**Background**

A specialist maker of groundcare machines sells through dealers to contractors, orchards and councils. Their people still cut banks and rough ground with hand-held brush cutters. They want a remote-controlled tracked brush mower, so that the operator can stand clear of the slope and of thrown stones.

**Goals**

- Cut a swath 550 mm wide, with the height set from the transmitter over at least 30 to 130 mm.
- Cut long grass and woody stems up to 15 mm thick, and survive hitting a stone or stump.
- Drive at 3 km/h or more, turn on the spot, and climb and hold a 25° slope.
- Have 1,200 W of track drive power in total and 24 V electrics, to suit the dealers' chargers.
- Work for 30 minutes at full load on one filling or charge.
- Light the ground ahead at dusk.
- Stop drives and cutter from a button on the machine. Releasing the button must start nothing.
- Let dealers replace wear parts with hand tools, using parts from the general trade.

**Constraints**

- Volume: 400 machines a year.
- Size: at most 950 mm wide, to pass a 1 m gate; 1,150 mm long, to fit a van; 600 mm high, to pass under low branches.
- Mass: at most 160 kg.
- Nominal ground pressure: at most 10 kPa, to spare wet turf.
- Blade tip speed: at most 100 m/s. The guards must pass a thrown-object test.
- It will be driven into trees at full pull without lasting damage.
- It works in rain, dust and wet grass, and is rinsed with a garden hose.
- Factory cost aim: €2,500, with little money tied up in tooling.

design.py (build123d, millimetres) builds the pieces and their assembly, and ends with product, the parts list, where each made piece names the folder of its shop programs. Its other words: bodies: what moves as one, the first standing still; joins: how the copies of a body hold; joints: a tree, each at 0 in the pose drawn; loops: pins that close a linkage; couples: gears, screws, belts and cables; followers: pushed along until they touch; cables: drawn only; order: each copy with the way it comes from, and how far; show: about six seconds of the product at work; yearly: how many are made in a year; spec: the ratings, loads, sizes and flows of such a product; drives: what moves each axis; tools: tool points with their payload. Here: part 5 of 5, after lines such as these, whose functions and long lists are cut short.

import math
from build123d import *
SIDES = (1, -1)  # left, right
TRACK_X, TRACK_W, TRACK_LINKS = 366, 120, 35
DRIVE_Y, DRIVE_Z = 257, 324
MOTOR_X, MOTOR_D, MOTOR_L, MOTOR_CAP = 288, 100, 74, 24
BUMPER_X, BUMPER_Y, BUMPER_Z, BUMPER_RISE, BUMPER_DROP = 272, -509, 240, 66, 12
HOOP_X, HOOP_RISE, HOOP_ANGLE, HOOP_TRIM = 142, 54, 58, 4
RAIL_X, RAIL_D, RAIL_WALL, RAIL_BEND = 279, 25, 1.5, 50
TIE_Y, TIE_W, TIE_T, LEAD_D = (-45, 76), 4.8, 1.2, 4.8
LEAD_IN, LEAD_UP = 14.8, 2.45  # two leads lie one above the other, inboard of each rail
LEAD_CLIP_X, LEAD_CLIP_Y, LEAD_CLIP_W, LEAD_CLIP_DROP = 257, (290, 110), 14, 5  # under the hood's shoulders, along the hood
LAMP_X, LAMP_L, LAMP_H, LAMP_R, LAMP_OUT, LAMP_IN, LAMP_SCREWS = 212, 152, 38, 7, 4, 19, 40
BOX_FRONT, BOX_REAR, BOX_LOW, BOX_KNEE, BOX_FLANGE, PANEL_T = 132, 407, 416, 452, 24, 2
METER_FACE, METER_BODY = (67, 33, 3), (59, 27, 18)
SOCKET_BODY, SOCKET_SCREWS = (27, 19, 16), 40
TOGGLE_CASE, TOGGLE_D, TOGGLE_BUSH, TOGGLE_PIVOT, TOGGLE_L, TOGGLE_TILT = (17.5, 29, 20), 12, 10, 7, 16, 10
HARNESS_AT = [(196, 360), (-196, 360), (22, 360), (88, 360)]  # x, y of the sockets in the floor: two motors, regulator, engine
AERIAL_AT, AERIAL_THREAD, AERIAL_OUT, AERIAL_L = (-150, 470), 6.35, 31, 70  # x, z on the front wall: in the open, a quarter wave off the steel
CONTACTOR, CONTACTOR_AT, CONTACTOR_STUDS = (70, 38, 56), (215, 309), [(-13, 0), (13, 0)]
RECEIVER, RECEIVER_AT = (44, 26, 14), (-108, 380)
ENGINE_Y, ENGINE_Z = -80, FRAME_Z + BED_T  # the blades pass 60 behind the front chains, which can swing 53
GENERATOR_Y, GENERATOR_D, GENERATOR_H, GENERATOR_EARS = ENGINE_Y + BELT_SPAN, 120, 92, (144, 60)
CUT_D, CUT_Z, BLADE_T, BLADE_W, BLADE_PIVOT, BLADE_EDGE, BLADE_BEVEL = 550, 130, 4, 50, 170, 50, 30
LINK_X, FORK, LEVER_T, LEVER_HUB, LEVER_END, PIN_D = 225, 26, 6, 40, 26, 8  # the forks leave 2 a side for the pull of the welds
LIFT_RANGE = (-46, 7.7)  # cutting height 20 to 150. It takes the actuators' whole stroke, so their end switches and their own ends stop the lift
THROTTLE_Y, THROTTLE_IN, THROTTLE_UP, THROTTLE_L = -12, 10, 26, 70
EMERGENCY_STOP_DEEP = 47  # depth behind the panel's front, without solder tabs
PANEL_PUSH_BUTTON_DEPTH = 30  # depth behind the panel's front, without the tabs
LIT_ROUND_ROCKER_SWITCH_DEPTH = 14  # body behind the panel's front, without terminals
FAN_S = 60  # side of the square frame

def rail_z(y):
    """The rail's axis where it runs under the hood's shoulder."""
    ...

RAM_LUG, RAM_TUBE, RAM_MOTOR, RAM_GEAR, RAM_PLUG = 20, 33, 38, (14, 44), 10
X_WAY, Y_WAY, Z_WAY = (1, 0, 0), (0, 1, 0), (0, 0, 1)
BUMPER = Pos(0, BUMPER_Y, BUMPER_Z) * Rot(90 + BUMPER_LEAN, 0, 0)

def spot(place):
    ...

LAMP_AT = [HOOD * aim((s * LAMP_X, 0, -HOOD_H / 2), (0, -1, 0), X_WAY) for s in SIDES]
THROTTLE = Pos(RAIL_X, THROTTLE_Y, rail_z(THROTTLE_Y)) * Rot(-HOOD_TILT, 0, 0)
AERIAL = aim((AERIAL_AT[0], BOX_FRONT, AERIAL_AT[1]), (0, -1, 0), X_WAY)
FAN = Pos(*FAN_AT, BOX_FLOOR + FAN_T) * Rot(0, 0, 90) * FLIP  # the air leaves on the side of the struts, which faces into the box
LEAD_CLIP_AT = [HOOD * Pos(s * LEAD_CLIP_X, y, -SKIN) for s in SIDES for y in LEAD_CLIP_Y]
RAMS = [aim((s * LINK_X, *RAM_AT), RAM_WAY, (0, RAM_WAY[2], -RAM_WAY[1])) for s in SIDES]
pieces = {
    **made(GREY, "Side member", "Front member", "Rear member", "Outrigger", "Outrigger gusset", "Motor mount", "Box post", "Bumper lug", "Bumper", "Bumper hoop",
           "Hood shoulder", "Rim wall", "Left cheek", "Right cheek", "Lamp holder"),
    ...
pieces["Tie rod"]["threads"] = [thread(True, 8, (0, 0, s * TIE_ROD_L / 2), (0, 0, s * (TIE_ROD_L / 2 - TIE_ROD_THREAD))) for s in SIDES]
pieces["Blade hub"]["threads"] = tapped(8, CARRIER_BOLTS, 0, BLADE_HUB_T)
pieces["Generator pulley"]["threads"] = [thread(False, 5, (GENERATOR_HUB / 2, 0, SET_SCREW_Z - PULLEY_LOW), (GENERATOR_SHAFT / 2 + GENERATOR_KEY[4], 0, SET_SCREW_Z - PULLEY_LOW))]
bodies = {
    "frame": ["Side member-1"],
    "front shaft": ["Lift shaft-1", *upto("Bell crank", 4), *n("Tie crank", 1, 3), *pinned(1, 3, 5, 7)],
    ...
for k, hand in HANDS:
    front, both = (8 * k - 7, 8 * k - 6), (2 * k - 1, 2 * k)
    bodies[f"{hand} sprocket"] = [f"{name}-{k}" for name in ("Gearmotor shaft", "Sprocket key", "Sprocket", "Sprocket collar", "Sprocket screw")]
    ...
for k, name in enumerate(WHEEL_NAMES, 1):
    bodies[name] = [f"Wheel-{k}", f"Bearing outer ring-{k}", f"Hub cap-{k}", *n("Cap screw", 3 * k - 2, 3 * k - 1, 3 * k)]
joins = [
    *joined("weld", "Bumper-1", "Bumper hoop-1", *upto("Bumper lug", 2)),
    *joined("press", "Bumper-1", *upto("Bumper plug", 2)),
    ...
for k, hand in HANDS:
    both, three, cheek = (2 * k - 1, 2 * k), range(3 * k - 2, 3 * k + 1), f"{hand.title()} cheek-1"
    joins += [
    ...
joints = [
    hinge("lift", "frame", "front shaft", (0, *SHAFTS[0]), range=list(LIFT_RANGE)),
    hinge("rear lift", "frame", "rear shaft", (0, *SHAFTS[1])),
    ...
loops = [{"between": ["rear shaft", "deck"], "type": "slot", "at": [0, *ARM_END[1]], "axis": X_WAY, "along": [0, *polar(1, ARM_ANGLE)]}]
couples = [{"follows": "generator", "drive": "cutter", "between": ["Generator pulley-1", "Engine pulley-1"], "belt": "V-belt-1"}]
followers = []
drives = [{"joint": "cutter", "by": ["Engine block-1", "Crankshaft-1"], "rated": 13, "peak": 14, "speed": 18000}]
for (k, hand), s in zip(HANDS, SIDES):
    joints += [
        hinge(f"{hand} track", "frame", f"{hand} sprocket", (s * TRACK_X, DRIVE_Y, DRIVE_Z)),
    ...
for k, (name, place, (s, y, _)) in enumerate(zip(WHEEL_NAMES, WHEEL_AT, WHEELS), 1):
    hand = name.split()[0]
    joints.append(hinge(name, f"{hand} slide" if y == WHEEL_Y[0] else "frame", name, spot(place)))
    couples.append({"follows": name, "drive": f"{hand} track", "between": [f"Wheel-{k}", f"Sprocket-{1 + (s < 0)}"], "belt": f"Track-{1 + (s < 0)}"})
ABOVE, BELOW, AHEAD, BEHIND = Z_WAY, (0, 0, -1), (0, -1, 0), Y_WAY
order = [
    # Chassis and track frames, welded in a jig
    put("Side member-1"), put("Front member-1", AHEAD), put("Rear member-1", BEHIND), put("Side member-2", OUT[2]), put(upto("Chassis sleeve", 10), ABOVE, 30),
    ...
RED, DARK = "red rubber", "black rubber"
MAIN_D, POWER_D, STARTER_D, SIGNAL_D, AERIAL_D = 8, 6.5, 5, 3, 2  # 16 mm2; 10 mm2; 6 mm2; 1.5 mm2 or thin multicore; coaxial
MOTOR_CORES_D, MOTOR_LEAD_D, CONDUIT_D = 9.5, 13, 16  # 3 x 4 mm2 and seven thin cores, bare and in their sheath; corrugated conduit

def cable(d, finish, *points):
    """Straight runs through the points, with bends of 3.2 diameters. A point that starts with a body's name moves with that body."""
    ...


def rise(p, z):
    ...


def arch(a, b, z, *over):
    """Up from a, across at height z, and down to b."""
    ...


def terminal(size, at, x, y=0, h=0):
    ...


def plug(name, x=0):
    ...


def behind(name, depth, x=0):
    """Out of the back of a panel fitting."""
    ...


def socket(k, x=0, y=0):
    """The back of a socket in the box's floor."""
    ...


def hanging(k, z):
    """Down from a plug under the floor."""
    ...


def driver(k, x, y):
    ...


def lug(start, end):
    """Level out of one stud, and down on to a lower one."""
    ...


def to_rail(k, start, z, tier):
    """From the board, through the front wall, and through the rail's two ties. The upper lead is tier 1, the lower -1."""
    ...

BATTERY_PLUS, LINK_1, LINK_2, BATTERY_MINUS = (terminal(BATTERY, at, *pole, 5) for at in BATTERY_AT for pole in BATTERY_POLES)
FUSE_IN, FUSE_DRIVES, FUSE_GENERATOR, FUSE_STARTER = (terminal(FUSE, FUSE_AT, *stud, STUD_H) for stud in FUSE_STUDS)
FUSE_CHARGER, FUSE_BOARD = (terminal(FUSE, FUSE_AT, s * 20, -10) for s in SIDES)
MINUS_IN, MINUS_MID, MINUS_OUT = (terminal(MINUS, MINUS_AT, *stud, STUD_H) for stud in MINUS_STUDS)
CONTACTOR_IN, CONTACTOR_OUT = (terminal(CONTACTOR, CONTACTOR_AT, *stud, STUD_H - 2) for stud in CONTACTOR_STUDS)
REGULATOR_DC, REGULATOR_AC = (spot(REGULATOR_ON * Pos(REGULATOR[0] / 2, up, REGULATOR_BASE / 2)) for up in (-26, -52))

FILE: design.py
# - 24 V, 12 Ah: two lead-acid batteries in series, by 16 mm2 to the fuse block's common stud and to the minus bar. Every other lead has a fuse of its own there.
# - 27.3 V, 50 A from the generator: 3 x 6 mm2 in conduit to the regulator, and on by 2 x 10 mm2 through its plug and the 60 A fuse. The charging socket has 15 A.
# - 24 V drive rail, 2 x 30 A (2 x 60 A for seconds): 80 A fuse, 16 mm2 to the 150 A contactor, 10 mm2 to each driver. Each driver feeds its gearmotor's three
#   phases, Hall sensors and spring brake through one plug and lead; with no power the brakes are on.
# - 24 V board rail, 9 A: through a 15 A fuse, the main switch and the board's own fuse. Relays on the board reverse the two actuators (2.5 A each),
#   light the two lamps (0.75 A each; the rocker does so too), pull the starter's solenoid and free the ignition. The meter and the fan share one plug on this rail.
# - 24 V starter, 40 A: 40 A fuse and 2 x 6 mm2, through the engine's plug and conduit, with the solenoid's and the ignition's wires.
# - 5 V, 0.5 A: the board's converter, for the controller and the receiver. The controller sends speed, direction and brake to each driver.
# - The stop button's two contacts lie in series in the feed of every coil: the contactor drops, the brakes close, the lift stops and the ignition is earthed.
#   So does the contact of a self-holding relay, which drops with them: after a stop or a loss of supply nothing runs until the start button is pressed.
#   The controller reads that feed, and the engine is started from the transmitter.
# On the board, only the left and right lead of a pair share a plug; every other lead has a series or a pin count of its own.
# The box is sealed but for its two filters. The fan keeps it under pressure, and some 10 K over the air at 70 W of loss.
# The controller's program, which must drop every coil when the signal or that feed is lost and then wait for centred sticks, and the leads' lugs are left out
cables = [
    cable(MAIN_D, RED, LINK_1, LINK_2),
    cable(MAIN_D, RED, *lug(BATTERY_PLUS, FUSE_IN)),
    cable(MAIN_D, DARK, *lug(BATTERY_MINUS, MINUS_IN)),
    cable(MAIN_D, RED, *lug(CONTACTOR_IN, FUSE_DRIVES)),
    cable(POWER_D, RED, *lug(CONTACTOR_OUT, driver(0, 24, 44))),
    cable(POWER_D, RED, *arch(CONTACTOR_OUT, driver(1, -24, 44), 510, (150, 300), (-110, 296))),
    cable(POWER_D, DARK, *arch(MINUS_OUT, driver(0, -24, 44), 520, (-170, 322), (150, 322))),
    cable(POWER_D, DARK, *arch(MINUS_OUT, driver(1, 24, -44), 484)),
    cable(POWER_D, RED, *arch(socket(2, 6, -5), FUSE_GENERATOR, 478)),
    cable(POWER_D, DARK, *arch(socket(2, -6, -5), MINUS_MID, 474, (-20, 339), (-150, 330))),
    cable(STARTER_D, RED, *arch(socket(3, 6, -5), FUSE_STARTER, 468)),
    cable(STARTER_D, DARK, *arch(socket(3, 0, -8), MINUS_IN, 499, (50, 315), (-110, 315))),
    cable(LEAD_D, DARK, *arch(socket(3, -7, 2), plug("engine"), 450)),
    cable(SIGNAL_D, RED, *behind("socket", SOCKET_BODY[2], 5), (-148, 338, 506), (120, 338, 506), (165, 295, 503), *rise(FUSE_CHARGER, 490)[::-1]),
    cable(SIGNAL_D, DARK, *behind("socket", SOCKET_BODY[2], -5), *rise(MINUS_IN, 462)[::-1]),
    cable(SIGNAL_D, RED, *arch(FUSE_BOARD, plug("supply", -2), 470)),
    cable(SIGNAL_D, DARK, *arch(MINUS_IN, plug("supply", 2), 461, (10, 300))),
    cable(SIGNAL_D, DARK, *behind("stop", EMERGENCY_STOP_DEEP - 8), (222, 333, 445), (100, 329, 445), *rise(plug("stop"), 445)[::-1]),
    cable(SIGNAL_D, DARK, *behind("button", PANEL_PUSH_BUTTON_DEPTH), *rise(plug("button"), 456)[::-1]),
    cable(SIGNAL_D, DARK, *behind("rocker", LIT_ROUND_ROCKER_SWITCH_DEPTH), *rise(plug("rocker"), 464)[::-1]),
    cable(SIGNAL_D, DARK, *behind("meter", METER_BODY[2]), *rise(plug("meter"), 456)[::-1]),
    cable(SIGNAL_D, DARK, *behind("toggle", PANEL_T + TOGGLE_CASE[2]), (-205, 336, 455), (-60, 332, 451), (-25, 333, 449), *rise(plug("toggle"), 447)[::-1]),
    cable(SIGNAL_D, DARK, *arch(terminal(CONTACTOR, CONTACTOR_AT, 0, -13), plug("contactor"), 490, (160, 303))),
    cable(SIGNAL_D, DARK, *arch(terminal(RECEIVER, RECEIVER_AT, 12, -6), plug("receiver"), 444)),
    cable(AERIAL_D, DARK, *rise(terminal(RECEIVER, RECEIVER_AT, -14, -8), 446), (-160, 320, 446), (-160, 250, 450), (-160, 175, AERIAL_AT[1]),
          *[spot(AERIAL * Pos(0, 0, -depth)) for depth in (20, 8)]),
    cable(SIGNAL_D, DARK, spot(FAN * Pos(0, -FAN_S / 2, 2)), (104, 372, 442), (88, 386, 442), (-12, 385, 440), (-16, 345, 444), *rise(plug("meter", 3), 444)[::-1]),
    cable(CONDUIT_D, DARK, *hanging(2, REGULATOR_DC[2]), REGULATOR_DC),
    # The two conduits to the deck arch up, with slack for the whole lift, and stay 40 over its rear cross tube
    cable(CONDUIT_D, DARK, ("deck", 22, GENERATOR_Y + 8, ENGINE_Z + GENERATOR_H), (22, GENERATOR_Y + 8, 386), (22, 264, 386), (22, 264, REGULATOR_AC[2]), (22, *REGULATOR_AC[1:]), REGULATOR_AC),
    cable(CONDUIT_D, DARK, *hanging(3, 280), (100, 270, 280), ("deck", 102, 190, 410), ("deck", 102, 90, 238), ("deck", 94, -2, 266)),
    cable(LEAD_D, DARK, spot(THROTTLE * Pos(-THROTTLE_IN - 8, 9, 17)), (215, 55, 486), (166, 45, 470), ("deck", 166, 5, 300), ("deck", 166, -70, 255), ("deck", 145, -115, 335),
          ("deck", 145, ENGINE_Y - 80, 335)),  # throttle, with a sag for the lift
]
for k, hand in enumerate(("left", "right")):
    s, entry = SIDES[k], (HARNESS_AT[k][0], DRIVE_Y + MOTOR_D / 2, DRIVE_Z - 4)
    lamp_back = spot(LAMP_AT[k] * Pos(s * 42, 0, -LAMP_IN))
    cables += [
        cable(MOTOR_CORES_D, DARK, *arch(driver(k, 0, 44), socket(k), 497)),
        cable(MOTOR_LEAD_D, DARK, *hanging(k, entry[2]), entry),
        cable(SIGNAL_D, DARK, *arch(plug(f"{hand} driver"), driver(k, -24, -44), 476, *([(-20, 267)], [])[k], (s * 165, 267))),
        cable(LEAD_D, DARK, *to_rail(k, plug(f"{hand} lift"), 492, 1), (s * 240, -75, 468), (s * (LINK_X - 8), -112, 414),
              (f"{hand} actuator", *spot(RAMS[k] * Pos(-RAM_MOTOR, 0, RAM_GEAR[0] - RAM_PLUG)))),
        cable(LEAD_D, DARK, *to_rail(k, plug(f"{hand} lamp"), 484, -1), (s * (RAIL_X - LEAD_IN), -165, rail_z(-165)),
              *[spot(LEAD_CLIP_AT[2 * k + j] * Pos(0, along, -LEAD_CLIP_DROP)) for j, along in ((0, 20), (1, -25))], (lamp_back[0], -462, lamp_back[2]), lamp_back),
    ]

product = {
    "name": "Remote-controlled tracked brush mower",
    "yearly": 400,
    "pieces": pieces, "bodies": bodies, "joins": joins, "joints": joints, "loops": loops, "couples": couples, "followers": followers, "drives": drives,
    "cables": cables, "order": order,
    "tools": [{"on": "Blade-1", "at": [CUT_D / 2, ENGINE_Y, CUT_Z], "payload_kg": 0}],
    "show": [
        {"move": {"lift": -28, "cutter": 720}, "seconds": 1.5},
        {"move": {"left track": 360, "right track": 360, "cutter": 2880}, "seconds": 2, "steady": True},
        {"move": {"left track": 540, "right track": 180, "cutter": 4320}, "seconds": 1.5, "steady": True},
        {"move": {"lift": LIFT_RANGE[1], "cutter": 5040}, "seconds": 1.5},
    ],
    # The loads: a drive's peak torque, the track's pull on its sprocket at that torque, and the push of both drives against a tree.
    "spec": {"size": [820, 1000, 600], "grams": 125000, "volts": 24, "watts": 1200,
             "loads": [{"joint": "left track", "newton_metres": 104}, {"on": "Sprocket-1", "newtons": 1800, "way": BELOW, "at": [TRACK_X, DRIVE_Y, DRIVE_Z]},
                       {"on": "Bumper hoop-1", "newtons": 990, "way": Y_WAY, "at": spot(BUMPER * Pos(0, BUMPER_RISE + HOOP_RISE))}]},
}
